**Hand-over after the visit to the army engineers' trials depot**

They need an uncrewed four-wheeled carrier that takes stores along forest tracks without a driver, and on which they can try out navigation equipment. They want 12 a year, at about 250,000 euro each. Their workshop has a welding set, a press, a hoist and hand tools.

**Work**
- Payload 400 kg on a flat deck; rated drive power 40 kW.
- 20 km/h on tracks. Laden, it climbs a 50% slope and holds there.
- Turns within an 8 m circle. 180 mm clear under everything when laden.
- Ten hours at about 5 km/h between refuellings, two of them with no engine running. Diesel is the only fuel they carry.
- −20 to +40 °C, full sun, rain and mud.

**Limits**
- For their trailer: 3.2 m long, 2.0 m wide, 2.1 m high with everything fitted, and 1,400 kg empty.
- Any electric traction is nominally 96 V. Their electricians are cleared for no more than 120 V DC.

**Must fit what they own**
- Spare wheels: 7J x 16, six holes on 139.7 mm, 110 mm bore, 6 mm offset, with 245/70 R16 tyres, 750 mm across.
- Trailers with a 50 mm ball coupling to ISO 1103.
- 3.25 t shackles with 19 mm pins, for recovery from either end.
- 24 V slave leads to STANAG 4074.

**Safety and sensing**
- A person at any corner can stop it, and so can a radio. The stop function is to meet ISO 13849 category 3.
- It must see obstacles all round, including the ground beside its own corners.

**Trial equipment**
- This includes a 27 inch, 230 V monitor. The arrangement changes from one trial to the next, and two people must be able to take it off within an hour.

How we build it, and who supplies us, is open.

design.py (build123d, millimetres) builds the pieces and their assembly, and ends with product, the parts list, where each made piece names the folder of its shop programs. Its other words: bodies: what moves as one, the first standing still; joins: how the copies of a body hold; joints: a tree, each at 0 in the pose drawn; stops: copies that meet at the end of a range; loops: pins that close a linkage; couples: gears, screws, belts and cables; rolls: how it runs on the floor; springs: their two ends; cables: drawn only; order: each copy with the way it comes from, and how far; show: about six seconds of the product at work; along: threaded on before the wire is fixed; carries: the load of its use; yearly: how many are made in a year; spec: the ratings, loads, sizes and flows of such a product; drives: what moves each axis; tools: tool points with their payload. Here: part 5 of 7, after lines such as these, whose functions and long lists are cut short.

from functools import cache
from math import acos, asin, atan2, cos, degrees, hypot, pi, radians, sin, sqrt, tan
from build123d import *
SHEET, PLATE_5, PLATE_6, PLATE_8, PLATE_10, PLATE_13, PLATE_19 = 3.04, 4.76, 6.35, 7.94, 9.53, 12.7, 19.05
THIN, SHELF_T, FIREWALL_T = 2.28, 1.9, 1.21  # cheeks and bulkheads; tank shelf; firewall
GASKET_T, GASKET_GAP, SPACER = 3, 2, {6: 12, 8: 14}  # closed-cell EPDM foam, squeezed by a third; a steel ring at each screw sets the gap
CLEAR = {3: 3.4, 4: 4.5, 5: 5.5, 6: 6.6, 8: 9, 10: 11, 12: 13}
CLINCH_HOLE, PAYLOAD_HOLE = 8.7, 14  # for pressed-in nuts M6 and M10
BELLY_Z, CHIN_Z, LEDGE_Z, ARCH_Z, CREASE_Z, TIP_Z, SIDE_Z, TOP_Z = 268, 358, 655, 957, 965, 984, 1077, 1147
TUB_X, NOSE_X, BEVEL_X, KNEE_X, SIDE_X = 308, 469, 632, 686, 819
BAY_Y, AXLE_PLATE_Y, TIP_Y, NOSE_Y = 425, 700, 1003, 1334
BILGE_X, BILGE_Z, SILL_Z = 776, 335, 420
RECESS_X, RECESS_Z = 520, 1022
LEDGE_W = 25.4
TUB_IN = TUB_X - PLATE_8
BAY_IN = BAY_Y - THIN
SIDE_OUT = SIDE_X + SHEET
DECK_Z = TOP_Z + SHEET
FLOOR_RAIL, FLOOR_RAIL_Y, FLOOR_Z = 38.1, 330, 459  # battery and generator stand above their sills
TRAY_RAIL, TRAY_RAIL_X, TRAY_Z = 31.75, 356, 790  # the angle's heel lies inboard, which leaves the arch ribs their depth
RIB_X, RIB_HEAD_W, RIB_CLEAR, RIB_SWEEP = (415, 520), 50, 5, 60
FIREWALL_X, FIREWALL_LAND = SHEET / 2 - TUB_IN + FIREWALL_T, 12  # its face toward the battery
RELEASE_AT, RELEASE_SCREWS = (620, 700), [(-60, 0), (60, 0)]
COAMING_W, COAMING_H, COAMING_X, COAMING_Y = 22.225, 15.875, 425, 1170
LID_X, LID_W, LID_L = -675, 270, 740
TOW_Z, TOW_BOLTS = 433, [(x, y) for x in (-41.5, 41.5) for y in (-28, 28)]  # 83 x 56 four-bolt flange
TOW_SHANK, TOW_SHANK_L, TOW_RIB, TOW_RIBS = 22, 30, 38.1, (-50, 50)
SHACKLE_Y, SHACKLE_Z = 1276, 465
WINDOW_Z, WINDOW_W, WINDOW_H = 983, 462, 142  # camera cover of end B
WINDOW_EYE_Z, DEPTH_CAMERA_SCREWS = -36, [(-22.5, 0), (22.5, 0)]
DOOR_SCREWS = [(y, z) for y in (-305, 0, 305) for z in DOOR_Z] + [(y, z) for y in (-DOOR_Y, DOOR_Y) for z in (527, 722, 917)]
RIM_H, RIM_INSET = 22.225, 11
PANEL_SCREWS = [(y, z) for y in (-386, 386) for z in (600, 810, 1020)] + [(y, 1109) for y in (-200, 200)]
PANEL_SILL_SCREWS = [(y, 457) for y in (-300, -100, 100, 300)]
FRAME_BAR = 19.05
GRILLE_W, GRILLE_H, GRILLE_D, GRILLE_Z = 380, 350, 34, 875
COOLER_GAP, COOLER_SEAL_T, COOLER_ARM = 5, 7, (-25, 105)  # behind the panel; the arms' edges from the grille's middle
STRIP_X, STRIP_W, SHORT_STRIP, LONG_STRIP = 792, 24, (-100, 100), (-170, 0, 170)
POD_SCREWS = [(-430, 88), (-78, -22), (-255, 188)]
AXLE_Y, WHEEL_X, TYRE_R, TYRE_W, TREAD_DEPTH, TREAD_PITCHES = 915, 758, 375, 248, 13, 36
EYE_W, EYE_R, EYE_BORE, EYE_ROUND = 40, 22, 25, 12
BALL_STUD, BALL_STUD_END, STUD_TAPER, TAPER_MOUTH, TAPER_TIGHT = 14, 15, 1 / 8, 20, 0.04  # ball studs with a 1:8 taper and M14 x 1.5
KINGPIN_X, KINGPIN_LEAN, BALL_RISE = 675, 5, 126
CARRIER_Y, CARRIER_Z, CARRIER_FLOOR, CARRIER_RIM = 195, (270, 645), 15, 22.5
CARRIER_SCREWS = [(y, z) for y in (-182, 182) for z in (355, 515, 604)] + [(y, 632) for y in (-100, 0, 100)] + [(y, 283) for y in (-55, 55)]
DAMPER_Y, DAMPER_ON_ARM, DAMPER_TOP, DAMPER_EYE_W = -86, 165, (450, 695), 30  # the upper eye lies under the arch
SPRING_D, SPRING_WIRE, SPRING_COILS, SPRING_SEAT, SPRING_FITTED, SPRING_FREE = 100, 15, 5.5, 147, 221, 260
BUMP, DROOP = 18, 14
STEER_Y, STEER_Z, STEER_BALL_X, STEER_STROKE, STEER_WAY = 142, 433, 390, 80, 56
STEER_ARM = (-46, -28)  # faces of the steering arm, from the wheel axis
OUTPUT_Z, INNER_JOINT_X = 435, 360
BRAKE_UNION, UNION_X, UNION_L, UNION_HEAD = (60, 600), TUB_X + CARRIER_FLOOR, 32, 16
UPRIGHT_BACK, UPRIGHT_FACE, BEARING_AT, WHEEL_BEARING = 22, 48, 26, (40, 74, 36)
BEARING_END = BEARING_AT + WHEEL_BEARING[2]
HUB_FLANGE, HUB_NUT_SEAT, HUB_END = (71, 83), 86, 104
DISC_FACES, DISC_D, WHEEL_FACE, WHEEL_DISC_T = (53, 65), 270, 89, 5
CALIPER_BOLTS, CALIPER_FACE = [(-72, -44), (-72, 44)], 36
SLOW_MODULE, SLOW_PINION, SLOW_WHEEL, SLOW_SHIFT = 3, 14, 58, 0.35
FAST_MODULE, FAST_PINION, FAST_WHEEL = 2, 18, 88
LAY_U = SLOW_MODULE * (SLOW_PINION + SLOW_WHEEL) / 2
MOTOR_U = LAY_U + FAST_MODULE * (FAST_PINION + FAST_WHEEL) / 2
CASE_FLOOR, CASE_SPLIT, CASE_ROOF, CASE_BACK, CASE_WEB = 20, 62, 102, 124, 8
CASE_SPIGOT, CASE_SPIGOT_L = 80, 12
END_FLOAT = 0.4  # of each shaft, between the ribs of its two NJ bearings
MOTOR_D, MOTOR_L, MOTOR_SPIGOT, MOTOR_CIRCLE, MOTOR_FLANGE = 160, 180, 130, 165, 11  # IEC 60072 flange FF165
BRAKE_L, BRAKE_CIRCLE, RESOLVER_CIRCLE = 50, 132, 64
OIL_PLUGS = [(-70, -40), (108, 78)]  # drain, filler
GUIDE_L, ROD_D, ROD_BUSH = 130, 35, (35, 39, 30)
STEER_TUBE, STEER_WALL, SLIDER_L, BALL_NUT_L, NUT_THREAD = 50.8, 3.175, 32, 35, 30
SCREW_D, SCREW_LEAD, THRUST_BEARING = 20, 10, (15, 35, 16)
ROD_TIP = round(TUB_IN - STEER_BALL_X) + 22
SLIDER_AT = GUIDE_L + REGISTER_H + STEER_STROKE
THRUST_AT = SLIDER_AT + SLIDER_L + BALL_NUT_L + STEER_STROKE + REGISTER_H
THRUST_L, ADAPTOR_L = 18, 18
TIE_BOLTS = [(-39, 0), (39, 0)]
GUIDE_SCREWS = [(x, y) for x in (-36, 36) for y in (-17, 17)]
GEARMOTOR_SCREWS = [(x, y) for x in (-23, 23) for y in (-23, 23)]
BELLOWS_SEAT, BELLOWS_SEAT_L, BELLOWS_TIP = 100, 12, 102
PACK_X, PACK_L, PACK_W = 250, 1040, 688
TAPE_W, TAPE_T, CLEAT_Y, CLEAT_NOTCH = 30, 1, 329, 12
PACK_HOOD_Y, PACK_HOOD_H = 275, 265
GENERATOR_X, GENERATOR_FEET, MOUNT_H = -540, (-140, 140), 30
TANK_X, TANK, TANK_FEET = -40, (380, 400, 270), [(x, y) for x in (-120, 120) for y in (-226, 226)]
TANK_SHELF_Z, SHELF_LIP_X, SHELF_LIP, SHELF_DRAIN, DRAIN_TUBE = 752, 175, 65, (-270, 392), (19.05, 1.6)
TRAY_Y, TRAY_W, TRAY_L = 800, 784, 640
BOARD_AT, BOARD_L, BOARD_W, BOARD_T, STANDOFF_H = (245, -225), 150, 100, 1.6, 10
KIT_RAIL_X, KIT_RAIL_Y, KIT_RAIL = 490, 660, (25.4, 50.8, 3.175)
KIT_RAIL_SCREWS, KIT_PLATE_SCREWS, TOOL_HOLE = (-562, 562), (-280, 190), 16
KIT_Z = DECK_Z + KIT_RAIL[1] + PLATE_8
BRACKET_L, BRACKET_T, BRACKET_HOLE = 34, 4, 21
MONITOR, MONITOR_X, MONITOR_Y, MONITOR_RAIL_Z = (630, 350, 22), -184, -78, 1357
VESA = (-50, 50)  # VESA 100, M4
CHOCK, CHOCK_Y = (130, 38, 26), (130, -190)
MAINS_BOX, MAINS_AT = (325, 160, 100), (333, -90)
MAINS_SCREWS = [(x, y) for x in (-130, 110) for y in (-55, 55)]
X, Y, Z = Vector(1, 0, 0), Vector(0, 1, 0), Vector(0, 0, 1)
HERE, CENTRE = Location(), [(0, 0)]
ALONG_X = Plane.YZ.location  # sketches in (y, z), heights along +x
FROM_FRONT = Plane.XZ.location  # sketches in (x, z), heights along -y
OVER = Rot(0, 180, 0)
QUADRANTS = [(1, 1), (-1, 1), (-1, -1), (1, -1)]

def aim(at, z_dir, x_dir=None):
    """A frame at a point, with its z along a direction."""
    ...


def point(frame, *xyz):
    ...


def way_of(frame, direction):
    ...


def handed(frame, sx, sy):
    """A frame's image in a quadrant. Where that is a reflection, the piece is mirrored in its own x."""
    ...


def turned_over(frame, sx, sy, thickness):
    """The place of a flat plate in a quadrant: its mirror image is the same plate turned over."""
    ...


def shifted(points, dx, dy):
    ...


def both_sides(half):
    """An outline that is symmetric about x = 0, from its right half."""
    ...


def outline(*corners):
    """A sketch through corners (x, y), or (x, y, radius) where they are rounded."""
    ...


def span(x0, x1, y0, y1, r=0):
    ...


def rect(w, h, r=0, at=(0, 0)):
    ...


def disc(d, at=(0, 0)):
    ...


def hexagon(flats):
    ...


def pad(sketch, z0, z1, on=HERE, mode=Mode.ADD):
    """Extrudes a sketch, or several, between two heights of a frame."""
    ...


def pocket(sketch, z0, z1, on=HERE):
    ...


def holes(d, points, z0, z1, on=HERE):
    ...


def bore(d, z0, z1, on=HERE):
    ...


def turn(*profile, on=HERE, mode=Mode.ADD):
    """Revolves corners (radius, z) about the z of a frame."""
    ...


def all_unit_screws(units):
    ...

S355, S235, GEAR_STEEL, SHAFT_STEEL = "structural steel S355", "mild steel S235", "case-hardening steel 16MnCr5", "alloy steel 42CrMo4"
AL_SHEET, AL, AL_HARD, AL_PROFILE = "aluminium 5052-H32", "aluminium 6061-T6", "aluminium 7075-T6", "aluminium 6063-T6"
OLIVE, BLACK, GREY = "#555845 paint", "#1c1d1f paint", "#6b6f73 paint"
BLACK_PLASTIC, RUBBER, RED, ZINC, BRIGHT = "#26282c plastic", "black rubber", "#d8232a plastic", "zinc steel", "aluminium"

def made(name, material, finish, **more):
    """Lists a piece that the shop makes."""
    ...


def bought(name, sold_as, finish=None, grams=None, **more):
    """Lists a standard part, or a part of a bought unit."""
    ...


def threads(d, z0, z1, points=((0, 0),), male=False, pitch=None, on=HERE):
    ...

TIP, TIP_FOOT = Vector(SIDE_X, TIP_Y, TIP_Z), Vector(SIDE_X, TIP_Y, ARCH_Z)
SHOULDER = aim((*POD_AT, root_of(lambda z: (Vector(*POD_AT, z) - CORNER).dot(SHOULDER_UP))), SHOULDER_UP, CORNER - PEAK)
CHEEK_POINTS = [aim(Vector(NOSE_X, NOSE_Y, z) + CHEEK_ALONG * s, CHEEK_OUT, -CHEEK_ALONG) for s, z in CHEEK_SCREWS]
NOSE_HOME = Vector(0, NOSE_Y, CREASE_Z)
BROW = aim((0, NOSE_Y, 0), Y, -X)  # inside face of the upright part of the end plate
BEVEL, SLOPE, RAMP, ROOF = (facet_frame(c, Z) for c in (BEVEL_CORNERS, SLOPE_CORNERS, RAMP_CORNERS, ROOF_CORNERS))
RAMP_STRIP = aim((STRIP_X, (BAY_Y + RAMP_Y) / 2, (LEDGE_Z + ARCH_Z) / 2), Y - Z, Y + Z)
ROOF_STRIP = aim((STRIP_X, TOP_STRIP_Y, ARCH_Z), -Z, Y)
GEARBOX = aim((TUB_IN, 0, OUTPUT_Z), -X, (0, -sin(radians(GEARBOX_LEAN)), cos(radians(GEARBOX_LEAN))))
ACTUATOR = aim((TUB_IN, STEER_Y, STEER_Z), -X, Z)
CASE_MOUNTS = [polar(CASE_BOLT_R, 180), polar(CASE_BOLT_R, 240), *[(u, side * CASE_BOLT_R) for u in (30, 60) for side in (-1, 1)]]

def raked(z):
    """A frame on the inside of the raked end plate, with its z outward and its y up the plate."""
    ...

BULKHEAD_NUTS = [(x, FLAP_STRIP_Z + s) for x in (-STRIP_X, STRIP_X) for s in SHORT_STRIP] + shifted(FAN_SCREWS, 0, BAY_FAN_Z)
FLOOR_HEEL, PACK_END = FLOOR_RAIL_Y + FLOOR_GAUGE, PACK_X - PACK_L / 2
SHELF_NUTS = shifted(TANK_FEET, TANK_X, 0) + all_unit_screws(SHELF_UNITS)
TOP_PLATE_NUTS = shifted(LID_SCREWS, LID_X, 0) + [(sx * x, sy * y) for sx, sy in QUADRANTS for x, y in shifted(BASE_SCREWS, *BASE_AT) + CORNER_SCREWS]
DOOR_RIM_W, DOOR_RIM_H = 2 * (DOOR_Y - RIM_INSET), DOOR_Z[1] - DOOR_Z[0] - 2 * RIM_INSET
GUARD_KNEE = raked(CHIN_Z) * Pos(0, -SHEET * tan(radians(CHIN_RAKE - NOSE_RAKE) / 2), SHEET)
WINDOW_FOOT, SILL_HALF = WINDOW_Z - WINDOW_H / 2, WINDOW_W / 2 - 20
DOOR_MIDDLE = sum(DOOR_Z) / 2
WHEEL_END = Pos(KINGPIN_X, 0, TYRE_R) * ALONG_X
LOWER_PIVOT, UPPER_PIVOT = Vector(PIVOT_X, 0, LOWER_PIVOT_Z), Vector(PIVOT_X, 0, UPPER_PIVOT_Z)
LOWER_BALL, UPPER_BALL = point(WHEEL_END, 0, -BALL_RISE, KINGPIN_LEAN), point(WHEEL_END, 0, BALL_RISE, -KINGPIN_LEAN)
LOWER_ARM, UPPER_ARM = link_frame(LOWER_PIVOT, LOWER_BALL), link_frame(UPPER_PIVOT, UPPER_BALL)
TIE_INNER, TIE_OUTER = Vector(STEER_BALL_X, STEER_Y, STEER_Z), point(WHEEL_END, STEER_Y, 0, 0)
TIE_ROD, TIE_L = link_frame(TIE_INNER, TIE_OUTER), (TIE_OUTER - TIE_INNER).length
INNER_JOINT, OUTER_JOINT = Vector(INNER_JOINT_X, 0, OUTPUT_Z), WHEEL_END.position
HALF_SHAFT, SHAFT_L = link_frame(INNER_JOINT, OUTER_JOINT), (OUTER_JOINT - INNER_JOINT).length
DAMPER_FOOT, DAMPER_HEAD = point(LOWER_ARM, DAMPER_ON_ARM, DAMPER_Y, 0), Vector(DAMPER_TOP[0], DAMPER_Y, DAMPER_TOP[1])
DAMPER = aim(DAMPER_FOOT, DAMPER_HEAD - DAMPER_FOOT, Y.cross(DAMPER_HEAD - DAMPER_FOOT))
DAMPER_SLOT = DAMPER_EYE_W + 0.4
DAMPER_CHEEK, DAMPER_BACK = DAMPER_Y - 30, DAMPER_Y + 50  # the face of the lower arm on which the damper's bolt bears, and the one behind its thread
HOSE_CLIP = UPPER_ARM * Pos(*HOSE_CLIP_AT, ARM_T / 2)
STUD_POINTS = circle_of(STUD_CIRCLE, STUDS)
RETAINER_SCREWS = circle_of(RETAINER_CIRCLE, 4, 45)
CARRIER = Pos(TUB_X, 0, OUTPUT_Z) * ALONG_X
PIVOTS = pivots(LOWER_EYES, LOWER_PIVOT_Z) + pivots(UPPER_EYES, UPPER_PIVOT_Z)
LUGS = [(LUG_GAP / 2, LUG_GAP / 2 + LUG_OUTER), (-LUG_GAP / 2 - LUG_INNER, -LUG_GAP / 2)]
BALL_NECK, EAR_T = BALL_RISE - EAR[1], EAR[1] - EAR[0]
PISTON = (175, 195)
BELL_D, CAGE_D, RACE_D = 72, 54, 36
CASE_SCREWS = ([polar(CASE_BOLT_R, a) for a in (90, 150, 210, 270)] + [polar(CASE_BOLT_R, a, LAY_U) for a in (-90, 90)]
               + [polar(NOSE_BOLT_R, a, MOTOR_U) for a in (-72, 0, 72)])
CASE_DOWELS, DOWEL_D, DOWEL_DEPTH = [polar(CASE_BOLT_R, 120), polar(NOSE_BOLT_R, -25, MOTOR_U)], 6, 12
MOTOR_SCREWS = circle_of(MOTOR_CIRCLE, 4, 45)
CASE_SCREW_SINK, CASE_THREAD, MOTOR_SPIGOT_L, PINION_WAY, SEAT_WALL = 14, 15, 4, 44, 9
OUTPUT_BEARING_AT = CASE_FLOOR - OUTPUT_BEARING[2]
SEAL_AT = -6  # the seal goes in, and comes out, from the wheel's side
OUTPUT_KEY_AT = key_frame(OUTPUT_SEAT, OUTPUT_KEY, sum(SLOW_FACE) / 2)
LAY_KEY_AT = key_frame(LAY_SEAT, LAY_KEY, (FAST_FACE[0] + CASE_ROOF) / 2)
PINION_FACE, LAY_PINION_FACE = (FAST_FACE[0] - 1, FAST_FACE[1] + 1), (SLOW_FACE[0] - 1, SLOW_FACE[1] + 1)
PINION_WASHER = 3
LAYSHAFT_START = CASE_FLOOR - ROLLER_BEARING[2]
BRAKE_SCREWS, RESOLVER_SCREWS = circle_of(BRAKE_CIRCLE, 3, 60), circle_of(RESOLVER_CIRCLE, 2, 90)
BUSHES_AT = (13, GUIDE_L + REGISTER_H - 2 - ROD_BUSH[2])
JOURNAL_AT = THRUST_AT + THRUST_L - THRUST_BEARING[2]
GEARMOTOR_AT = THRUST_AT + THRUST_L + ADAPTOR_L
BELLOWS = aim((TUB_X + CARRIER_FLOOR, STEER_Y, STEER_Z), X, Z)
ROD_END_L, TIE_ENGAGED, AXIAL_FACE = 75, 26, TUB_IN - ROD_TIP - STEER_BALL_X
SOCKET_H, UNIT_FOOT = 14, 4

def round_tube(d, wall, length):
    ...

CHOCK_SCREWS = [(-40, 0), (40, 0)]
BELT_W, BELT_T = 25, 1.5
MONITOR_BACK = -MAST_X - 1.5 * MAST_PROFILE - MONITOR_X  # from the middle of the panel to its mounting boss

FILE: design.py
MONITOR_Z = KIT_Z + CHOCK[2] + MONITOR[1] / 2
MONITOR_SCREWS = [(v, MONITOR_RAIL_Z - MONITOR_Z) for v in VESA]


@bought("Monitor", "27 inch monitor 230 V 40 W, sealed to IP65, VESA 100", "#2b302e plastic", 9000, threads=threads(4, MONITOR_BACK, MONITOR_BACK - 12, MONITOR_SCREWS))
def make_monitor():
    width, height, depth = MONITOR
    with BuildPart() as part:
        pad(rect(width, height, 5), -depth / 2, depth / 2)
        pocket(rect(width - 20, height - 30, at=(0, 5)), -depth / 2, 1.5 - depth / 2)  # screen
        pad(span(45 - width / 2, width / 2 - 45, 8 - height / 2, 85 - height / 2, 10), depth / 2, depth / 2 + 22)
        pad(rect(140, 140, 12, (0, MONITOR_SCREWS[0][1] + 20)), depth / 2, MONITOR_BACK)
        pocket(rect(74, 100, 6, (0, MONITOR_SCREWS[0][1] + 20)), MONITOR_BACK - 6, MONITOR_BACK)
        holes(4, MONITOR_SCREWS, MONITOR_BACK - 12, MONITOR_BACK)
    return part.part


@made("Monitor chock", "beech", "beech")
def make_monitor_chock():
    with BuildPart() as part:
        pad(rect(*CHOCK[:2]), 0, CHOCK[2])
        holes(3.1, CHOCK_SCREWS, 0, 15)
    return part.part


MAINS_EDGE = 14


@bought("Mains inverter", "sine inverter 24 V to 230 V 800 VA, sealed to IP65, cooled by its case, fused, with floating output and earthed case", "#1e9be0 paint", 5500, threads=threads(6, 0, 12, MAINS_SCREWS))
def make_mains_inverter():
    length, width, height = MAINS_BOX
    with BuildPart() as part:
        pad(outline(*both_sides([(width / 2, 0), (width / 2, height, MAINS_EDGE)])), -length / 2, length / 2, ALONG_X)
        for end in (-1, 1):
            pocket(rect(width - 16, height - 16, 8, (0, height / 2)), end * (length / 2 - 5), end * length / 2, ALONG_X)
        holes(6, MAINS_SCREWS, 0, 12)
    return part.part


@bought("Lashing strap", "webbing strap 25 mm with cam buckle", "#f2701d fabric", 60, material="fabric")
def make_lashing_strap():
    _, width, height = MAINS_BOX

    def loop(out):
        return outline(*both_sides([(width / 2 + out, -PLATE_8 - out), (width / 2 + out, height + out, MAINS_EDGE + out)]))
    with BuildPart() as part:
        pad(loop(BELT_T), -BELT_W / 2, BELT_W / 2, ALONG_X)
        pad(outline((-60, height), (30, height), (22, height + 52, 14), (-18, height + 44, 14)), -BELT_W / 2 - 6, BELT_W / 2 + 6, ALONG_X)  # buckle and rolled tail
        pocket(loop(0), -BELT_W, BELT_W, ALONG_X)
    return part.part


CAMERA_PLATE_SCREWS, MAST_CAMERA_RISE = [(-72, 0), (72, 0)], 26


@made("Camera plate", AL_SHEET, BLACK)
def make_camera_plate():
    with BuildPart() as part:
        pad(outline(*both_sides([(45, -22, 6), (58, -38, 6), (102, -38, 12), (102, 13, 12), (55, 13, 6), (42, 36, 6)])), 0, SHEET)
        holes(CLEAR[6], CAMERA_PLATE_SCREWS, 0, SHEET)
        holes(CLEAR[3], shifted(DEPTH_CAMERA_SCREWS, 0, MAST_CAMERA_RISE) + [(x, -27) for x in (-90, -70, 70, 90)], 0, SHEET)
    return part.part


def clamp_foot():
    """The tab by which a small device is screwed to the mast."""
    pad(span(-14, 14, -12, 30, 4), 0, BRACKET_T)
    bore(CLEAR[6], 0, BRACKET_T)


@bought("Action camera", "action camera and phone on a clamp mount, USB 5 V", BLACK_PLASTIC, 420)
def make_action_camera():
    with BuildPart() as part:
        clamp_foot()
        pad(span(-20, 20, 12, 22), BRACKET_T, 125)
        pad(span(-50, 84, 16, 82, 8), 62, 72)  # phone
        pad(span(-32, 38, 22, 72, 7), 100, 130)  # camera
        pad(rect(30, 30, 6, (21, 55)), 130, 137)
        holes(18, [(21, 55)], 135, 137)
    return part.part


@bought("Router", "Wi-Fi router 24 V 6 W with two whip antennas", BLACK_PLASTIC, 330)
def make_router():
    with BuildPart() as part:
        clamp_foot()
        pad(span(-100, -18, 14, 104, 6), 0, 32)
        pad(span(-20, 14, 14, 30), 0, BRACKET_T)
        pocket([span(-94, -40, y, y + 5) for y in (60, 74, 88)], 30, 32)
        pad(disc(7), -6, 200, aim((-26, 104, 18), (0.05, 1, 0)))
        pad(disc(7), -8, 190, aim((-60, 104, 18), (-0.8, 1, 0)))
    return part.part


@bought("Compass", "magnetic compass sensor, USB 5 V", BLACK_PLASTIC, 50)
def make_compass():
    with BuildPart() as part:
        clamp_foot()
        pad(span(-17, 17, 12, 58, 5), 0, 18)
    return part.part


# ======== Standard fasteners ========

CAP_HEAD = {3: (5.5, 2.5), 4: (7, 3), 5: (8.5, 4), 6: (10, 5), 8: (13, 6), 10: (16, 8), 12: (18, 10), 14: (21, 12)}  # head, key
BUTTON_HEAD = {5: (9.5, 3), 6: (10.5, 4), 8: (14, 5)}
FLANGE_HEAD = {6: 13.6, 8: 17.8}
SUNK_KEY = {4: 2.5}
NUT = {6: (10, 5.2), 8: (13, 6.8), 10: (16, 8.4), 12: (18, 10.8)}  # flats, height


def shank(d, length):
    return [(0, -length), (d / 2 - 0.5, -length), (d / 2, 0.5 - length)]


def cap_screw(d, length):
    head, key = CAP_HEAD[d]
    with BuildPart() as part:
        turn(*shank(d, length), (d / 2, 0), (head / 2, 0), (head / 2, 0.9 * d), (head / 2 - 0.1 * d, d), (0, d))
        pocket(hexagon(key), 0.45 * d, d)
    return part.part


def button_screw(d, length, flange=False):
    (head, key), rise = BUTTON_HEAD[d], 0.55 * d
    with BuildPart() as part:
        turn(*shank(d, length), (d / 2, 0), (head / 2, 0), (head / 2, 0.25 * rise), (0.42 * head, 0.68 * rise), (0.62 * key, rise), (0, rise))
        if flange:
            pad(disc(FLANGE_HEAD[d]), 0, 0.25 * rise)
        pocket(hexagon(key), 0.4 * rise, rise)
    return part.part


def sunk_screw(d, length):
    with BuildPart() as part:
        turn(*shank(d, length), (d / 2, -0.62 * d), (1.12 * d, 0), (0, 0))
        pocket(hexagon(SUNK_KEY[d]), -0.44 * d, 0)
    return part.part


def hex_bolt(d, length):
    with BuildPart() as part:
        turn(*shank(d, length), (d / 2, 0), (0, 0))
        pad(hexagon(NUT[d][0]), 0, 0.64 * d)
    return part.part


def plain_nut(d, flats, height):
    with BuildPart() as part:
        pad(hexagon(flats), 0, height)
        bore(d, 0, height)
    return part.part


def lock_nut(d):
    flats, height = NUT[d]
    with BuildPart() as part:
        pad(hexagon(flats), 0, height)
        turn((0, height), (0.47 * flats, height), (0.4 * flats, height + 0.3 * d), (0, height + 0.3 * d))
        bore(d, 0, 2 * height)
    return part.part


@bought("Weld nut", "hexagon weld nut DIN 929 M8", OLIVE, 6, material=S235, threads=threads(8, 0, 6.5))
def make_weld_nut():
    return plain_nut(8, 14, 6.5)


@bought("Clinch nut", "CLINCH M6")
def make_clinch_nut():
    with BuildPart() as part:
        turn((3, -0.9), (CLINCH_HOLE / 2, -0.9), (CLINCH_HOLE / 2, 0), (5.5, 0), (5.5, 4), (3, 4))
    return part.part


@bought("Payload nut", "closed-end press nut M10 with knurled shank, stainless", "stainless steel", 26, threads=threads(10, -PLATE_6, 9))
def make_payload_nut():
    r = PAYLOAD_HOLE / 2 + 0.04
    with BuildPart() as part:
        turn((5, -PLATE_6), (r - 0.5, -PLATE_6), (r, 1 - PLATE_6), (r, 0), (10, 0), (10, 12), (0, 12), (0, 9), (5, 9))
    return part.part


@bought("Small spacer", "spacer ring 6.4 x 12 x 2, stainless", "stainless steel", 1)
def make_small_spacer():
    return round_tube(SPACER[6], (SPACER[6] - 6.4) / 2, GASKET_GAP)


@bought("Large spacer", "spacer ring 8.4 x 14 x 2, stainless", "stainless steel", 2)
def make_large_spacer():
    return round_tube(SPACER[8], (SPACER[8] - 8.4) / 2, GASKET_GAP)


TIE_BOLT_L = 280


@bought("Tie bolt", f"ROD M8x{TIE_BOLT_L}")
def make_tie_bolt():
    with BuildPart() as part:
        turn(*shank(8, TIE_BOLT_L), (4, -0.5), (3.5, 0), (0, 0))
    return part.part


@bought("Tapping screw", "TAPPING 4.2x19")
def make_tapping_screw():
    with BuildPart() as part:
        turn((0, -19), (0.4, -19), (2.1, -15.6), (2.1, 0), (4, 0), (4, 2), (2.6, 3.5), (0, 3.5))
        pocket([rect(4, 1), rect(1, 4)], 1.6, 3.5)
    return part.part


@bought("Bolt M10x45", "ISO4017 M10x45")
def make_bolt_m10x45():
    return hex_bolt(10, 45)


@bought("Button screw M5x10", "ISO7380 M5x10")
def make_button_screw_m5x10():
    return button_screw(5, 10)


@bought("Button screw M5x12", "ISO7380 M5x12")
def make_button_screw_m5x12():
    return button_screw(5, 12)


@bought("Button screw M6x10", "ISO7380 M6x10")
def make_button_screw_m6x10():
    return button_screw(6, 10)


@bought("Button screw M6x12", "ISO7380 M6x12")
def make_button_screw_m6x12():
    return button_screw(6, 12)


@bought("Button screw M6x16", "ISO7380 M6x16")
def make_button_screw_m6x16():
    return button_screw(6, 16)


@bought("Button screw M6x20", "ISO7380 M6x20")
def make_button_screw_m6x20():
    return button_screw(6, 20)


@bought("Flange screw M6x10", "flanged button head screw ISO 7380-2 M6 x 10, A2", "stainless steel", 4, threads=threads(6, 0, -10, male=True))
def make_flange_screw_m6x10():
    return button_screw(6, 10, flange=True)


@bought("Flange screw M6x16", "flanged button head screw ISO 7380-2 M6 x 16, A2", "stainless steel", 5, threads=threads(6, 0, -16, male=True))
def make_flange_screw_m6x16():
    return button_screw(6, 16, flange=True)


@bought("Flange screw M6x35", "flanged button head screw ISO 7380-2 M6 x 35, A2", "stainless steel", 10, threads=threads(6, 0, -35, male=True))
def make_flange_screw_m6x35():
    return button_screw(6, 35, flange=True)


@bought("Flange screw M6x45", "flanged button head screw ISO 7380-2 M6 x 45, A2", "stainless steel", 12, threads=threads(6, 0, -45, male=True))
def make_flange_screw_m6x45():
    return button_screw(6, 45, flange=True)


@bought("Flange screw M8x16", "flanged button head screw ISO 7380-2 M8 x 16, A2", "stainless steel", 11, threads=threads(8, 0, -16, male=True))
def make_flange_screw_m8x16():
    return button_screw(8, 16, flange=True)


@bought("Flange screw M8x20", "flanged button head screw ISO 7380-2 M8 x 20, A2", "stainless steel", 12, threads=threads(8, 0, -20, male=True))
def make_flange_screw_m8x20():
    return button_screw(8, 20, flange=True)


@bought("Screw M3x6", "ISO4762 M3x6")
def make_screw_m3x6():
    return cap_screw(3, 6)


@bought("Screw M3x8", "ISO4762 M3x8")
def make_screw_m3x8():
    return cap_screw(3, 8)


@bought("Screw M4x12", "ISO4762 M4x12")
def make_screw_m4x12():
    return cap_screw(4, 12)


@bought("Screw M4x16", "ISO4762 M4x16")
def make_screw_m4x16():
    return cap_screw(4, 16)


@bought("Screw M4x30", "ISO4762 M4x30")
def make_screw_m4x30():
    return cap_screw(4, 30)


@bought("Screw M5x35", "ISO4762 M5x35")
def make_screw_m5x35():
    return cap_screw(5, 35)


@bought("Screw M6x10", "ISO4762 M6x10")
def make_screw_m6x10():
    return cap_screw(6, 10)


@bought("Screw M6x12", "ISO4762 M6x12")
def make_screw_m6x12():
    return cap_screw(6, 12)


@bought("Screw M6x14", "ISO4762 M6x14")
def make_screw_m6x14():
    return cap_screw(6, 14)


@bought("Screw M6x16", "ISO4762 M6x16")
def make_screw_m6x16():
    return cap_screw(6, 16)


@bought("Screw M6x20", "ISO4762 M6x20")
def make_screw_m6x20():
    return cap_screw(6, 20)


@bought("Screw M6x40", "ISO4762 M6x40")
def make_screw_m6x40():
    return cap_screw(6, 40)


@bought("Screw M6x60", "ISO4762 M6x60")
def make_screw_m6x60():
    return cap_screw(6, 60)


@bought("Screw M8x16", "ISO4762 M8x16")
def make_screw_m8x16():
    return cap_screw(8, 16)


@bought("Screw M8x20", "ISO4762 M8x20")
def make_screw_m8x20():
    return cap_screw(8, 20)


@bought("Screw M8x30", "ISO4762 M8x30")
def make_screw_m8x30():
    return cap_screw(8, 30)


@bought("Screw M8x40", "ISO4762 M8x40")
def make_screw_m8x40():
    return cap_screw(8, 40)


@bought("Screw M8x50", "ISO4762 M8x50")
def make_screw_m8x50():
    return cap_screw(8, 50)


@bought("Screw M10x25", "ISO4762 M10x25")
def make_screw_m10x25():
    return cap_screw(10, 25)


@bought("Screw M12x60", "ISO4762 M12x60")
def make_screw_m12x60():
    return cap_screw(12, 60)


@bought("Screw M12x65", "ISO4762 M12x65")
def make_screw_m12x65():
    return cap_screw(12, 65)


@bought("Screw M14x80", "ISO4762 M14x80")
def make_screw_m14x80():
    return cap_screw(14, 80)


@bought("Sunk screw M4x12", "ISO10642 M4x12")
def make_sunk_screw_m4x12():
    return sunk_screw(4, 12)


@bought("Deck screw", "low-head sealing screw M8 x 20 with 28 mm head", "blackened steel", 18, threads=threads(8, 0, -20, male=True))
def make_deck_screw():
    with BuildPart() as part:
        turn(*shank(8, 20), (4, 0), (14, 0), (14, 1.2), (10, 3, 6), (0, 3))
        pocket(hexagon(5), -1, 3)
    return part.part


@bought("Lock nut M6", "ISO7040 M6")
def make_lock_nut_m6():
    return lock_nut(6)


@bought("Lock nut M8", "ISO7040 M8")
def make_lock_nut_m8():
    return lock_nut(8)


@bought("Lock nut M10", "ISO7040 M10")
def make_lock_nut_m10():
    return lock_nut(10)


@bought("Lock nut M12", "ISO7040 M12")
def make_lock_nut_m12():
    return lock_nut(12)


# ======== Assembly: where each copy sits, what carries it, and in which order it goes on ========

# Each thread without a lock nut gets threadlocker, which also seals those that go through the hull. It is not among the joins
# Sealant beds the carriers, gearbox and motor faces, pod plates, antenna bases, switch panel and panel fittings, and pots the pods' leads. It is not drawn
# Every seam of the hull is welded all along; the joins name the main neighbours of each plate only
places, bodies, joins, order = {}, {"hull": []}, [], []
joints, loops, couples, stops, springs, drives, wheels, cables = [], [], [], [], [], [], [], []
ENDS = {"B": HERE, "A": Rot(0, 0, 180)}


def place_of(copy):
    piece, _, number = copy.rpartition("-")
    return places[piece][int(number) - 1]

class Bench:
    """Steps of assembly, written in a frame of their own and on one body."""

    def __init__(self, frame=HERE, body="hull", steps=None):
        self.frame, self.body, self.steps = frame, body, [] if steps is None else steps

    def at(self, frame=HERE, body=None):
        """The same steps, in another frame or on another body."""
        return Bench(self.frame * frame, body or self.body, self.steps)

    def aside(self, frame=HERE, body=None):
        """A group that is built apart."""
        return Bench(self.frame * frame, body or self.body)

    def copy(self, piece, at, body=None):
        places.setdefault(piece, []).append(self.frame * at)
        name = f"{piece}-{len(places[piece])}"
        bodies.setdefault(body or self.body, []).append(name)
        return name

    def step(self, names, way, travel, then=()):
        way = way_of(self.frame, Vector(way).normalized())
        moves = [list(way * travel), *[list(way_of(self.frame, move)) for move in then]]
        self.steps.append({"put": names, "path": moves} if then else {"put": names, "from": list(way), "travel": travel})

    def put(self, piece, at=HERE, way=Z, travel=150, **joined):
        """One copy, and its joins: weld=[...], press=[...] and so on."""
        name = self.copy(piece, at)
        self.step([name], way, travel)
        joins.extend([name, other, how] for how, others in joined.items() for other in others)
        return name

    def unit(self, parts, at=HERE, way=Z, travel=150):
        """The parts of one bought unit: piece, (piece, body) or (piece, body, place)."""
        parts = [(p,) if isinstance(p, str) else p for p in parts]
        names = [self.copy(p[0], at * p[2] if len(p) > 2 else at, p[1] if len(p) > 1 else None) for p in parts]
        self.step(names, way, travel)
        return names

    def fasten(self, piece, points=((0, 0),), z=0, on=HERE, under=False, travel=None, then=(), **joined):
        """Screws or nuts at points of a face, from above it or from under it; then: their way on out of the hull."""
        names = [self.copy(piece, on * Pos(*p, z) * (OVER if under else HERE)) for p in points]
        length = piece.rpartition("x")[2]
        self.step(names, way_of(on, -Z if under else Z), travel or (int(length) + 5 if length.isdigit() else 30), then)
        joins.extend([name, other, how] for name in names for how, others in joined.items() for other in others)
        return names

    def take(self, group, name, way=Z, travel=300, then=()):
        """A finished group goes on."""
        order.append({"group": name, "steps": group.steps})
        self.step(["@" + name], way, travel, then)

    def put_with_nuts(self, piece, at, points, face, way=Z, travel=150, nut="Clinch nut", **joined):
        """A plate that gets its nuts under the press first, behind a face."""
        press = self.aside()
        plate = press.put(piece, at, **joined)
        press.fasten(nut, points, on=face, under=True, press=[plate])  # the plate flows into the nut's knurl and undercut
        self.take(press, f"{plate} with nuts", way, travel)
        return plate

    def joint(self, name, kind, on, at, axis, moves=None, **more):
        joints.append({"name": name, "type": kind, "on": on, "moves": moves or name, "at": list(point(self.frame, *at)), "axis": list(way_of(self.frame, axis)), **more})

    def loop(self, first, second, at, axis, **more):
        loops.append({"between": [first, second], "at": list(point(self.frame, *at)), "axis": list(way_of(self.frame, axis)), **more})


BAY_END, GENERATOR_SIDE, BEHIND_SHEET = aim((0, BAY_IN, 0), Y, -X), aim((-SIDE_OUT, 0, 0), -X, -Y), Pos(0, 0, -SHEET)
PANEL = GENERATOR_SIDE * Pos(0, 0, GASKET_GAP)
COOLER = PANEL * Pos(0, GRILLE_Z, -COOLER_GAP - SHEET)
FIREWALL, TANK_SHELF = Pos(FIREWALL_X - FIREWALL_T, 0, 0) * ALONG_X, Pos(0, 0, TANK_SHELF_Z)


def release_seat(sy):
    return aim((RELEASE_AT[0], sy * BAY_IN, RELEASE_AT[1]), Y * -sy, X * sy)


def weld_hull(line):
    """MAG welds, from the belly upward."""
    belly = line.put("Belly", Pos(0, 0, BELLY_Z))
    webs = [line.put("Keel web", Pos(x - SHEET / 2, 0, BELLY_Z) * ALONG_X, weld=[belly]) for x in (-TUB_IN, TUB_IN)]
    firewall = line.put("Firewall", FIREWALL, weld=[belly, webs[0]])
    rails = [line.put("Floor rail", end * Pos(0, FLOOR_HEEL, FLOOR_Z) * Rot(180, 0, 0), X, 1200, weld=webs) for end in ENDS.values()]
    for rail, sy in zip(rails, (1, -1)):
        line.put("Pack cleat", Pos(PACK_END, sy * CLEAT_Y + PLATE_8 / 2, FLOOR_Z) * FROM_FRONT, weld=[rail])
        line.put("Pack guide", Pos(SIDE_X - PACK_L / 2, sy * (FLOOR_HEEL - PLATE_6 / 2), FLOOR_Z + PLATE_6 / 2) * ALONG_X, weld=[rail])
    pipe = line.put("Drain pipe", Pos(*SHELF_DRAIN, BELLY_Z - SHEET), weld=[belly])
    shelf = line.put_with_nuts("Tank shelf", TANK_SHELF, SHELF_NUTS, TANK_SHELF * Pos(0, 0, -SHELF_T), weld=[firewall, pipe])
    bulkhead = {}
    for end, sy in zip(ENDS.values(), (1, -1)):
        nutted = line.aside()
        bulkhead[sy] = nutted.put("Bulkhead", Pos(0, sy * (BAY_Y - THIN / 2) + THIN / 2, 0) * FROM_FRONT, weld=[belly, firewall, shelf])
        nutted.fasten("Clinch nut", BULKHEAD_NUTS, on=end * BAY_END, under=True, press=[bulkhead[sy]])
        nutted.fasten("Clinch nut", RELEASE_SCREWS, -THIN, release_seat(sy), under=True, press=[bulkhead[sy]])
        line.take(nutted, f"{bulkhead[sy]} with nuts", Y * sy, 150)
        line.put("Cooler bracket", COOLER * (HERE if sy < 0 else Pos(0, 0, -PLATE_6) * OVER) * Pos(0, 0, -PLATE_6), -X, weld=[bulkhead[sy]])
    recess = line.put("Recess", Pos(RECESS_X, 0, RECESS_Z), weld=bulkhead.values())
    side = {1: line.put("Door side", Pos(SIDE_X, 0, 0) * ALONG_X, X, weld=[belly, recess, *rails, *bulkhead.values()]),
            -1: line.put_with_nuts("Generator side", Pos(-SIDE_OUT, 0, 0) * ALONG_X, PANEL_SCREWS + PANEL_SILL_SCREWS, GENERATOR_SIDE * BEHIND_SHEET, -X,
                                   weld=[belly, *rails, *bulkhead.values()])}
    under_top, cheek = [recess, firewall, side[-1], *bulkhead.values()], {}
    for (letter, end), sy in zip(ENDS.items(), (1, -1)):
        floor = line.put("Tub floor", end * Pos(0, BAY_Y, BELLY_Z - SHEET), -Z, weld=[belly])
        behind_nose, arch, axle_plates = [floor], {}, {}
        for sx in (1, -1):
            corner, hand = corner_frame(sx, sy), "right" if sx == sy else "left"
            tub = line.put("Tub side", turned_over(Pos(TUB_X - SHEET, BAY_Y, BELLY_Z) * ALONG_X, sx, sy, SHEET), X * sx, weld=[floor, bulkhead[sy]])
            axle_plates[sx] = line.put(f"Axle plate {hand}", corner * Pos(TUB_IN, 0, 0) * ALONG_X, X * sx, weld=[floor, tub])
            ledge = line.put("Tub ledge", handed(aim((TUB_X + LEDGE_W / 2, BAY_Y, LEDGE_Z - PLATE_6 / 2), Y, X), sx, sy), weld=[tub, axle_plates[sx]])
            ramp = line.put_with_nuts("Arch ramp", turned_over(RAMP, sx, sy, SHEET), [(s, 0) for s in LONG_STRIP], handed(RAMP_STRIP, sx, sy) * BEHIND_SHEET,
                                      Y * sy, weld=[bulkhead[sy]])
            slope = line.put("Arch slope", turned_over(SLOPE, sx, sy, SHEET), weld=[ledge, ramp])
            roof = line.put_with_nuts("Arch roof", turned_over(ROOF, sx, sy, SHEET), [(s, 0) for s in SHORT_STRIP], handed(ROOF_STRIP, sx, sy) * BEHIND_SHEET,
                                      weld=[slope, ramp])
            for y in (DAMPER_Y - DAMPER_SLOT / 2, DAMPER_Y + DAMPER_SLOT / 2 + PLATE_6):
                line.put("Damper lug", corner * Pos(DAMPER_TOP[0], y, DAMPER_TOP[1]) * FROM_FRONT, X * sx, weld=[slope])
                under_top.append(line.put("Arch rib", corner * Pos(RIB_X[0], y - (PLATE_6 - PLATE_5) / 2, TOP_Z) * FROM_FRONT, weld=[slope, ledge, axle_plates[sx]]))
            rail = line.put(f"Tray rail {hand}", aim((sx * TRAY_RAIL_X, sy * BAY_Y, TRAY_Z), -Z, Y * sx), weld=[bulkhead[sy]])
            arch[sx] = [ramp, slope, roof]
            behind_nose += [axle_plates[sx], slope, rail]
        if letter == "A":
            ribs = [line.put("Tow rib", end * raked(TOW_Z) * Pos(0, s, -TOW_RIB / 2) * ALONG_X, Y * sy, weld=axle_plates.values()) for s in TOW_RIBS]
            line.at(end * raked(TOW_Z)).put("Tow doubler", Pos(0, 0, -PLATE_10), weld=ribs)
            behind_nose += ribs
        nose = line.put(f"End plate {letter}", end * Pos(NOSE_HOME), Y * sy, weld=behind_nose)
        line.put("Hitch guard" if letter == "A" else "Nose guard", end * GUARD_KNEE, Y * sy, weld=[nose])
        under_top.append(nose)
        for sx in (1, -1):
            hand = "right" if sx == sy else "left"
            cheek[sx, sy] = line.put(f"Cheek {hand}", handed(Pos(TIP), sx, sy), X * sx, weld=[nose, side[sx], *arch[sx]])
            for at in CHEEK_POINTS:
                line.fasten("Weld nut", on=handed(at, sx, sy), under=True, travel=15, weld=[cheek[sx, sy]])
            line.put("Recovery lug", turned_over(Pos(TUB_X, SHACKLE_Y, SHACKLE_Z) * ALONG_X, sx, sy, PLATE_19), X * sx, weld=[axle_plates[sx]])
        if letter == "B":
            sill = line.put("Window sill", Pos(0, NOSE_Y + SHEET, WINDOW_FOOT), Y, weld=[nose])
            gussets = [line.put("Window gusset", Pos(x, NOSE_Y + SHEET, WINDOW_FOOT) * ALONG_X, Y, weld=[nose, sill]) for x in (SILL_HALF, -SILL_HALF - SHEET)]
            line.put("Window frame", BROW * Pos(0, WINDOW_Z, SHEET), Y, weld=[nose, sill, *gussets])
    for sx, sy in QUADRANTS:
        nutted = line.aside()
        shoulder = nutted.put("Shoulder plate", turned_over(SHOULDER, sx, sy, SHEET), weld=[cheek[sx, sy]])
        nutted.fasten("Weld nut", [(sx * sy * u, v) for u, v in POD_SCREWS], on=handed(SHOULDER, sx, sy), under=True, weld=[shoulder])
        line.take(nutted, f"{shoulder} with nuts")
        under_top += [shoulder, line.put("Shoulder bevel", turned_over(BEVEL, sx, sy, SHEET), weld=[shoulder, bulkhead[sy]])]
    nutted = line.aside()
    top = nutted.put("Top plate", Pos(0, 0, TOP_Z), weld=under_top)
    nutted.fasten("Clinch nut", TOP_PLATE_NUTS, TOP_Z, under=True, press=[top])
    nutted.fasten("Rail doubler", [(x, y) for x in (-KIT_RAIL_X, KIT_RAIL_X) for y in KIT_RAIL_SCREWS], TOP_Z, under=True, weld=[top])
    line.take(nutted, "top plate with nuts and doublers")
    for x in (-COAMING_X, COAMING_X):
        line.put("Side coaming", Pos(x, 0, DECK_Z + COAMING_H / 2) * FROM_FRONT, weld=[top])
    for s in (-1, 1):
        line.put("Cross coaming", Pos(0, s * COAMING_Y, DECK_Z + COAMING_H / 2) * ALONG_X, weld=[top])
        line.put("Seam coaming", Pos(0, s * BAY_Y, DECK_Z), weld=[top])
    for s in (-1, 1):
        rim_x, frame_x, frame_z = SIDE_OUT + RIM_H / 2, -SIDE_OUT - FRAME_BAR / 2, (SILL_Z + TOP_Z) / 2
        line.put("Door rim rail", Pos(rim_x, 0, DOOR_MIDDLE + s * (DOOR_RIM_H - PLATE_6) / 2) * FROM_FRONT, X, weld=[side[1]])
        line.put("Door rim post", Pos(rim_x, s * (DOOR_RIM_W - PLATE_6) / 2, DOOR_MIDDLE), X, weld=[side[1]])
        line.put("Panel frame rail", Pos(frame_x, 0, frame_z + s * (TOP_Z - SILL_Z - FRAME_BAR) / 2) * FROM_FRONT, -X, weld=[side[-1]])
        line.put("Panel frame post", Pos(frame_x, s * (BAY_Y - FRAME_BAR / 2), frame_z), -X, weld=[side[-1]])
    line.fasten("Door boss", DOOR_SCREWS, SIDE_OUT, ALONG_X, weld=[side[1]])


def corner_frame(sx, sy):
    return Pos(0, sy * AXLE_Y, 0) * Rot(0, 0, 0 if sx > 0 else 180)


CORNERS = {f"{'B' if sy > 0 else 'A'} {'right' if sx > 0 else 'left'}": corner_frame(sx, sy) for sx, sy in QUADRANTS}


def fit_bearing(bench, piece, at, way, inner_body, housing=None, shaft=None):
    outer, inner = bench.unit([f"{piece} outer", (f"{piece} inner", inner_body)], at, way)
    joins.extend([ring, seat, "press"] for ring, seat in ((outer, housing), (inner, shaft)) if seat)
    return outer, inner


def fit_steering(corner, tag):
    """The carrier plate, and the steering actuator behind it."""
    rod_body, screw_body = f"steer {tag}", f"steering screw {tag}"
    corner.put("Carrier", CARRIER, X)
    corner.fasten("Screw M8x30", CARRIER_SCREWS, TUB_X + CARRIER_RIM, ALONG_X)
    corner.fasten("Brake union", [BRAKE_UNION], UNION_X, ALONG_X, travel=40)
    unit = corner.aside(ACTUATOR)
    guide = unit.put("Guide block")
    for z, way in zip(BUSHES_AT, (-Z, Z)):
        unit.put("Rod bush", Pos(0, 0, z), way, press=[guide])
    unit.at(body=rod_body).put("Push rod", Pos(0, 0, ROD_TIP), Z, 250)
    slider = unit.at(body=rod_body).put("Slider", Pos(0, 0, SLIDER_AT))
    nut, screw = unit.unit([("Ball nut", rod_body, Pos(0, 0, SLIDER_AT + SLIDER_L)), ("Ball screw", screw_body, Pos(0, 0, JOURNAL_AT))])
    unit.put("Steering tube", Pos(0, 0, (GUIDE_L + THRUST_AT) / 2), Z, 320)
    block = unit.put("Thrust block", Pos(0, 0, THRUST_AT))
    unit.fasten("Tie bolt", TIE_BOLTS, GUIDE_L - 15 + TIE_BOLT_L, travel=300)
    unit.fasten("Lock nut M8", TIE_BOLTS, THRUST_AT + THRUST_L)
    fit_bearing(unit, "Thrust bearing", Pos(0, 0, JOURNAL_AT), Z, screw_body, block)
    unit.at(body=screw_body).put("Screw lock nut", Pos(0, 0, THRUST_AT + THRUST_L))
    unit.put("Motor adaptor", Pos(0, 0, THRUST_AT + THRUST_L))
    motor = unit.unit(["Steering motor", ("Steering motor output", screw_body)], Pos(0, 0, GEARMOTOR_AT))
    unit.fasten("Screw M5x35", GEARMOTOR_SCREWS, GEARMOTOR_AT + 8)
    corner.take(unit, f"steering actuator {tag}", -X, 8 - ROD_TIP, [Z * 900])
    corner.put("Bellows seat", BELLOWS, X)
    corner.fasten("Screw M8x50", GUIDE_SCREWS, BELLOWS_SEAT_L, BELLOWS)

    corner.joint(rod_body, "slide", "hull", ACTUATOR.position, X, range=[-STEER_STROKE, STEER_STROKE])
    corner.joint(screw_body, "hinge", "hull", point(ACTUATOR, 0, 0, JOURNAL_AT), X)
    couples.append({"follows": screw_body, "drive": rod_body, "ratio": -360 / SCREW_LEAD, "between": [screw, nut], "unit": True})
    stops.extend([{"joint": rod_body, "at": STEER_STROKE, "between": [slider, guide]}, {"joint": rod_body, "at": -STEER_STROKE, "between": [nut, block]}])
    # 11.7 Nm on a 10 mm lead at 90% gives 6.6 kN; 300 rpm gives 50 mm/s. The driver limits the peak to what the thrust bearing takes.
    drives.append({"joint": rod_body, "by": motor, "rated": 6600, "peak": 7000, "speed": 50, "brake": True})


OUTPUT = GEARBOX * Rot(0, 0, 180 / SLOW_WHEEL)  # a gap of the output gear faces the layshaft


def fit_drive(corner, tag):
    """Gearbox, motor, parking brake and resolver, lowered through the hatch as one."""
    out_body, lay_body, rotor_body = f"output {tag}", f"layshaft {tag}", f"rotor {tag}"
    lay, motor = Pos(LAY_U, 0), Pos(MOTOR_U, 0, CASE_BACK)
    mesh = Rot(0, 0, 180 / FAST_PINION)

    # The roller bearings come apart: the inner rings are pressed on the shafts, the outer ones into case and cover.
    output = corner.aside(OUTPUT, out_body)
    shaft = output.put("Output shaft")
    output.put("Output key", OUTPUT_KEY_AT, X)
    slow_gear = output.put("Output gear", press=[shaft])
    output.put("Gear spacer")
    output.put("Roller bearing inner", Pos(0, 0, CASE_ROOF), press=[shaft])
    output.put("Output bearing inner", Pos(0, 0, OUTPUT_BEARING_AT), -Z, press=[shaft])
    cluster = corner.aside(GEARBOX * lay, lay_body)
    layshaft = cluster.put("Layshaft")
    cluster.put("Lay key", LAY_KEY_AT, X)
    fast_gear = cluster.put("Lay gear", press=[layshaft])
    for z, way in ((CASE_ROOF, Z), (LAYSHAFT_START, -Z)):
        cluster.put("Roller bearing inner", Pos(0, 0, z), way, press=[layshaft])

    back = corner.aside(GEARBOX)
    cover = back.put("Gear cover")
    for u in (0, LAY_U):
        back.put("Roller bearing outer", Pos(u, 0, CASE_ROOF + END_FLOAT), -Z, press=[cover])
    for plug, at in zip(("Oil plug", "Breather plug"), OIL_PLUGS):
        back.fasten(plug, [at], CASE_BACK)

    machine = corner.aside(GEARBOX)
    stator, rotor = machine.unit(["Motor stator", ("Motor rotor", rotor_body, mesh)], motor)
    nose = machine.at(Pos(MOTOR_U, 0) * mesh, rotor_body)
    pinion = nose.put("Motor pinion", way=-Z)
    nose.fasten("Pinion washer", z=PINION_FACE[0], under=True)
    nose.fasten("Screw M6x16", z=PINION_FACE[0] - PINION_WASHER, under=True)

    box = corner.aside(GEARBOX)
    case = box.put("Gear case")
    box.put("Output bearing outer", Pos(0, 0, OUTPUT_BEARING_AT), press=[case])
    box.put("Roller bearing outer", lay * Pos(0, 0, LAYSHAFT_START), press=[case])
    box.fasten("Dowel", CASE_DOWELS, CASE_SPLIT - 10, press=[case])
    box.take(output, f"output shaft {tag}")
    box.take(cluster, f"lay cluster {tag}")
    box.take(back, f"gear cover {tag}")
    box.fasten("Screw M6x60", CASE_SCREWS, CASE_BACK - CASE_SCREW_SINK)
    box.put("Shaft seal", Pos(0, 0, SEAL_AT), -Z, press=[case])
    box.take(machine, f"motor with pinion {tag}")
    box.fasten("Screw M10x25", MOTOR_SCREWS, MOTOR_FLANGE, motor, travel=200)
    tail = box.at(motor * Pos(0, 0, MOTOR_L))
    tail.unit(["Parking brake", ("Parking brake rotor", rotor_body, mesh)])
    tail.fasten("Screw M6x60", BRAKE_SCREWS, BRAKE_L)
    _, target = tail.unit(["Resolver stator", ("Resolver rotor", rotor_body)], Pos(0, 0, BRAKE_L))
    joins.append([target, rotor, "press"])
    tail.fasten("Screw M4x12", RESOLVER_SCREWS, BRAKE_L + 4)
    corner.take(box, f"drive unit {tag}", -X, CASE_SPIGOT_L + 3, [Z * 950])
    corner.fasten("Screw M8x40", CASE_MOUNTS, -PLATE_8 - CARRIER_FLOOR, GEARBOX, under=True)

    for body, u in ((out_body, 0), (lay_body, LAY_U), (rotor_body, MOTOR_U)):
        corner.joint(body, "hinge", "hull", point(GEARBOX, u, 0, CASE_ROOF), X)
    couples.append({"follows": lay_body, "drive": out_body, "ratio": -SLOW_WHEEL / SLOW_PINION, "between": [layshaft, slow_gear]})
    couples.append({"follows": rotor_body, "drive": lay_body, "ratio": -FAST_WHEEL / FAST_PINION, "between": [pinion, fast_gear]})
    # 52 Nm through 20.25:1 at 96% gives 1,010 Nm up to 13 km/h, and 10 kW from there; 3,600 rpm gives 178 rpm, or 25 km/h.
    drives.append({"joint": f"wheel {tag}", "by": [stator, rotor], "rated": 1000, "peak": 1440, "speed": 1066, "brake": True})


def build_wishbone(corner, piece, frame, eyes, ball_at, stud_way, body, upright):
    """A wishbone with its bushes, sleeves and ball joint."""
    arm = corner.aside(body=body)
    name = arm.put(piece, frame)
    for eye in eyes:
        for side in (HERE, OVER):
            arm.fasten("Pivot bush", z=EYE_W / 2, on=eye * side, press=[name])
        arm.at(eye, "hull").put("Pivot sleeve", travel=50)
    open_side = way_of(frame, stud_way)
    socket, _ = arm.unit([("Ball joint socket", body, aim(ball_at, open_side)), ("Ball joint stud", upright, aim(ball_at, stud_way))], way=-open_side)
    joins.append([socket, name, "press"])
    return arm


def fit_suspension(corner, tag, bellows_seat):
    """Half shaft, tie rod, upright, upper wishbone, damper, lower wishbone and brake, one after the other."""
    lower, upper, upright, wheel, tie = (f"{name} {tag}" for name in ("suspension", "upper arm", "upright", "wheel", "tie rod"))
    inner_cage, shaft, outer_cage, damper, piston = (f"{name} {tag}" for name in ("inner cage", "half shaft", "outer cage", "damper", "damper rod"))
    along_shaft = HALF_SHAFT * ALONG_X
    far_end = along_shaft * Pos(0, 0, SHAFT_L) * OVER
    stub = OUTPUT * Pos(0, 0, TUB_IN - INNER_JOINT_X)
    parts = [("Snap ring", f"output {tag}", stub), ("Inner joint", f"output {tag}", stub), ("Joint cage", inner_cage, along_shaft), ("Half shaft", shaft, along_shaft),
             *[(piece, shaft, at) for at in (along_shaft, far_end) for piece in ("Joint boot", "Large boot band", "Small boot band")],
             ("Joint cage", outer_cage, far_end), ("Outer joint", wheel, WHEEL_END)]
    joins.append([corner.unit(parts, way=X)[0], bodies[f"output {tag}"][0], "snap"])

    track, along_tie = corner.at(body=tie), way_of(TIE_ROD, X)
    track.unit([("Axial joint", f"steer {tag}", aim(TIE_INNER, X)), ("Tie rod", tie, TIE_ROD * ALONG_X)], way=X)  # screwed home before the bellows hides its hexagon
    kit = [("Bellows", "hull", BELLOWS), ("Large bellows band", "hull", BELLOWS), ("Small bellows band", tie, TIE_ROD * ALONG_X)]
    bellows, *_ = corner.unit(kit, way=along_tie, travel=350)  # the small band is closed once the toe is set
    joins.append([bellows, bellows_seat, "press"])
    track.put("Tie rod nut", TIE_ROD * ALONG_X * Pos(0, 0, TIE_L - ROD_END_L - 8), along_tie)
    springs.append({"copy": bellows, "from": ["hull", list(point(corner.frame * BELLOWS, 0, 0, 1))], "to": [tie, list(point(corner.frame * TIE_ROD, BELLOWS_TIP, 0))]})

    spindle = corner.aside(WHEEL_END, wheel)
    hub = spindle.put("Hub")
    for p in STUD_POINTS:
        spindle.put("Wheel stud", Pos(*p, HUB_FLANGE[0]), -Z, press=[hub])  # the knurl is drawn plain
    carrier = corner.aside(body=upright)
    end = carrier.at(WHEEL_END)
    knuckle = end.put("Upright")
    lower_seat, upper_seat, rod_seat = aim(LOWER_BALL + Z * BALL_NECK, Z, Y), aim(UPPER_BALL - Z * BALL_NECK, -Z, Y), aim(TIE_OUTER + Z * STEER_ARM[1], -Z, Y)
    tapers = [carrier.at(seat).put("Taper seat", way=-Z, travel=30, press=[knuckle]) for seat in (rod_seat, upper_seat, lower_seat)]
    fit_bearing(end, "Wheel bearing", Pos(0, 0, BEARING_AT), Z, wheel, knuckle, hub)
    end.put("Bearing retainer", Pos(0, 0, BEARING_END))
    end.fasten("Button screw M6x12", RETAINER_SCREWS, BEARING_END + SHEET)
    carrier.unit([("Rod end", tie, TIE_ROD * Pos(TIE_L, 0) * Rot(180, 0, 0)), ("Rod end stud", upright, aim(TIE_OUTER, -Z))], travel=45)
    carrier.fasten("Ball stud nut", z=EAR_T, on=rod_seat)
    corner.take(carrier, f"wheel carrier {tag}", along_tie, TIE_ENGAGED + 0.5, [X * 200])  # the tie rod turns in its ball, and so screws into the rod end
    turning, steered = corner.at(WHEEL_END, wheel), corner.at(body=upright)
    turning.take(spindle, f"hub {tag}")  # drawn in by the joint's threaded end, whose shoulder backs the inner ring
    turning.fasten("Axle nut", z=HUB_NUT_SEAT)

    def hang(arm, name, lift, seat, eyes):
        corner.take(arm, f"{name} wishbone {tag}", lift, lift.length, [X * 450])
        for pivot in eyes:
            corner.fasten("Screw M14x80", z=LUGS[0][1], on=pivot, then=[X * 600])
        steered.fasten("Ball stud nut", z=EAR_T, on=seat, travel=BALL_STUD_END + 0.5, then=[Y * -200])
    hang(build_wishbone(corner, "Upper wishbone", UPPER_ARM, PIVOTS[2:], UPPER_BALL, -Z, upper, upright), "upper", Z * 40, upper_seat, PIVOTS[2:])
    clip = corner.at(HOSE_CLIP, upper)
    clip.put("Hose clip", travel=30)
    clip.fasten("Button screw M6x12", z=2)

    strut = corner.aside(DAMPER, damper)
    tube = strut.put("Damper body")
    spring = strut.put("Road spring", Pos(0, 0, SPRING_SEAT))
    plunger = strut.at(body=piston).put("Damper rod")
    corner.take(strut, f"coil-over {tag}", -way_of(DAMPER, Z), 50, [Y * -200])
    head = aim(DAMPER_HEAD, -Y)
    corner.fasten("Screw M12x60", z=DAMPER_SLOT / 2 + PLATE_6, on=head)
    corner.fasten("Lock nut M12", z=-DAMPER_SLOT / 2 - PLATE_6, on=head, under=True)
    hang(build_wishbone(corner, "Lower wishbone", LOWER_ARM, PIVOTS[:2], LOWER_BALL, Z, lower, upright), "lower", Z * -80, lower_seat, PIVOTS[:2])
    corner.at(body=lower).fasten("Screw M12x65", on=aim((DAMPER_FOOT.X, DAMPER_CHEEK, DAMPER_FOOT.Z), -Y))
    studs = [name for name in bodies[upright] if " stud-" in name]
    joins.extend([stud, taper, "press"] for stud, taper in zip(studs, tapers))  # the nuts draw the tapers tight
    turning.put("Brake disc")
    steered.at(WHEEL_END).put("Brake caliper", way=-X)
    steered.at(WHEEL_END).fasten("Screw M10x25", CALIPER_BOLTS, UPRIGHT_BACK, under=True)

    shaft_up, damper_up = way_of(HALF_SHAFT, Z), way_of(DAMPER, Z)
    corner.joint(lower, "hinge", "hull", LOWER_PIVOT, -Y, range=[-DROOP, BUMP], holds_by="load")  # the ground moves it against the road spring
    corner.joint(upper, "hinge", "hull", UPPER_PIVOT, -Y)
    corner.joint(upright, "ball", lower, LOWER_BALL, (UPPER_BALL - LOWER_BALL).normalized())
    corner.loop(upright, upper, UPPER_BALL, Z, type="ball")
    corner.joint(tie, "ball", f"steer {tag}", TIE_INNER, along_tie)
    corner.loop(upright, tie, TIE_OUTER, Z, type="ball")
    corner.joint(damper, "hinge", lower, DAMPER_FOOT, Y)
    corner.joint(piston, "slide", damper, point(DAMPER, 0, 0, PISTON[1]), damper_up)
    corner.loop(piston, "hull", DAMPER_HEAD, Y)
    corner.joint(wheel, "hinge", upright, point(WHEEL_END, 0, 0, BEARING_END), X)
    corner.joint(inner_cage, "turn-slide", f"output {tag}", INNER_JOINT, X, about=list(way_of(corner.frame, Y)))
    corner.joint(shaft, "hinge", inner_cage, INNER_JOINT, shaft_up)
    corner.joint(outer_cage, "hinge", shaft, OUTER_JOINT, shaft_up)
    for side in (-1, 1):
        corner.loop(outer_cage, wheel, OUTER_JOINT + Y * (side * CAGE_D / 2), Y, type="ball")
    stops.extend({"joint": lower, "at": angle, "between": [plunger, tube]} for angle in (-DROOP, BUMP))
    seats = [list(point(corner.frame * DAMPER, 0, 0, z)) for z in (SPRING_SEAT, SPRING_SEAT + SPRING_FITTED)]
    springs.append({"copy": spring, "from": [damper, seats[0]], "to": [piston, seats[1]]})

def fit_wheel(corner, tag):
    turning = corner.at(WHEEL_END, f"wheel {tag}")
    wheel = turning.aside(Pos(0, 0, WHEEL_X - KINGPIN_X))
    rim = wheel.put("Wheel")
    wheels.append([f"wheel {tag}", wheel.put("Tyre", travel=260, press=[rim])])  # levered over the rim, and seated by its air
    turning.take(wheel, f"road wheel {tag}")
    turning.fasten("Wheel nut", STUD_POINTS, WHEEL_FACE + WHEEL_DISC_T)


def fit_units(bench, units, screw):
    for name, x, y in units:
        bench.put(name, Pos(x, y))
    bench.fasten(screw, all_unit_screws(units), UNIT_FOOT)


PACK = Pos(PACK_X, 0, FLOOR_Z + TAPE_T + PLATE_6)
SHELF = PACK * Pos(0, 0, PACK_HOOD_H + SHEET)
TANK_BASE = TANK_SHELF * Pos(TANK_X, 0, SHEET)
ENGINE = Pos(GENERATOR_X, 0, FLOOR_Z + MOUNT_H)
TRAY = Pos(0, TRAY_Y, TRAY_Z + PLATE_6)
BOARD = TRAY * Pos(*BOARD_AT, STANDOFF_H)
RECESS_WALL = Pos(RECESS_X, 0, 0) * ALONG_X
LID = Pos(LID_X, 0, DECK_Z + GASKET_GAP)
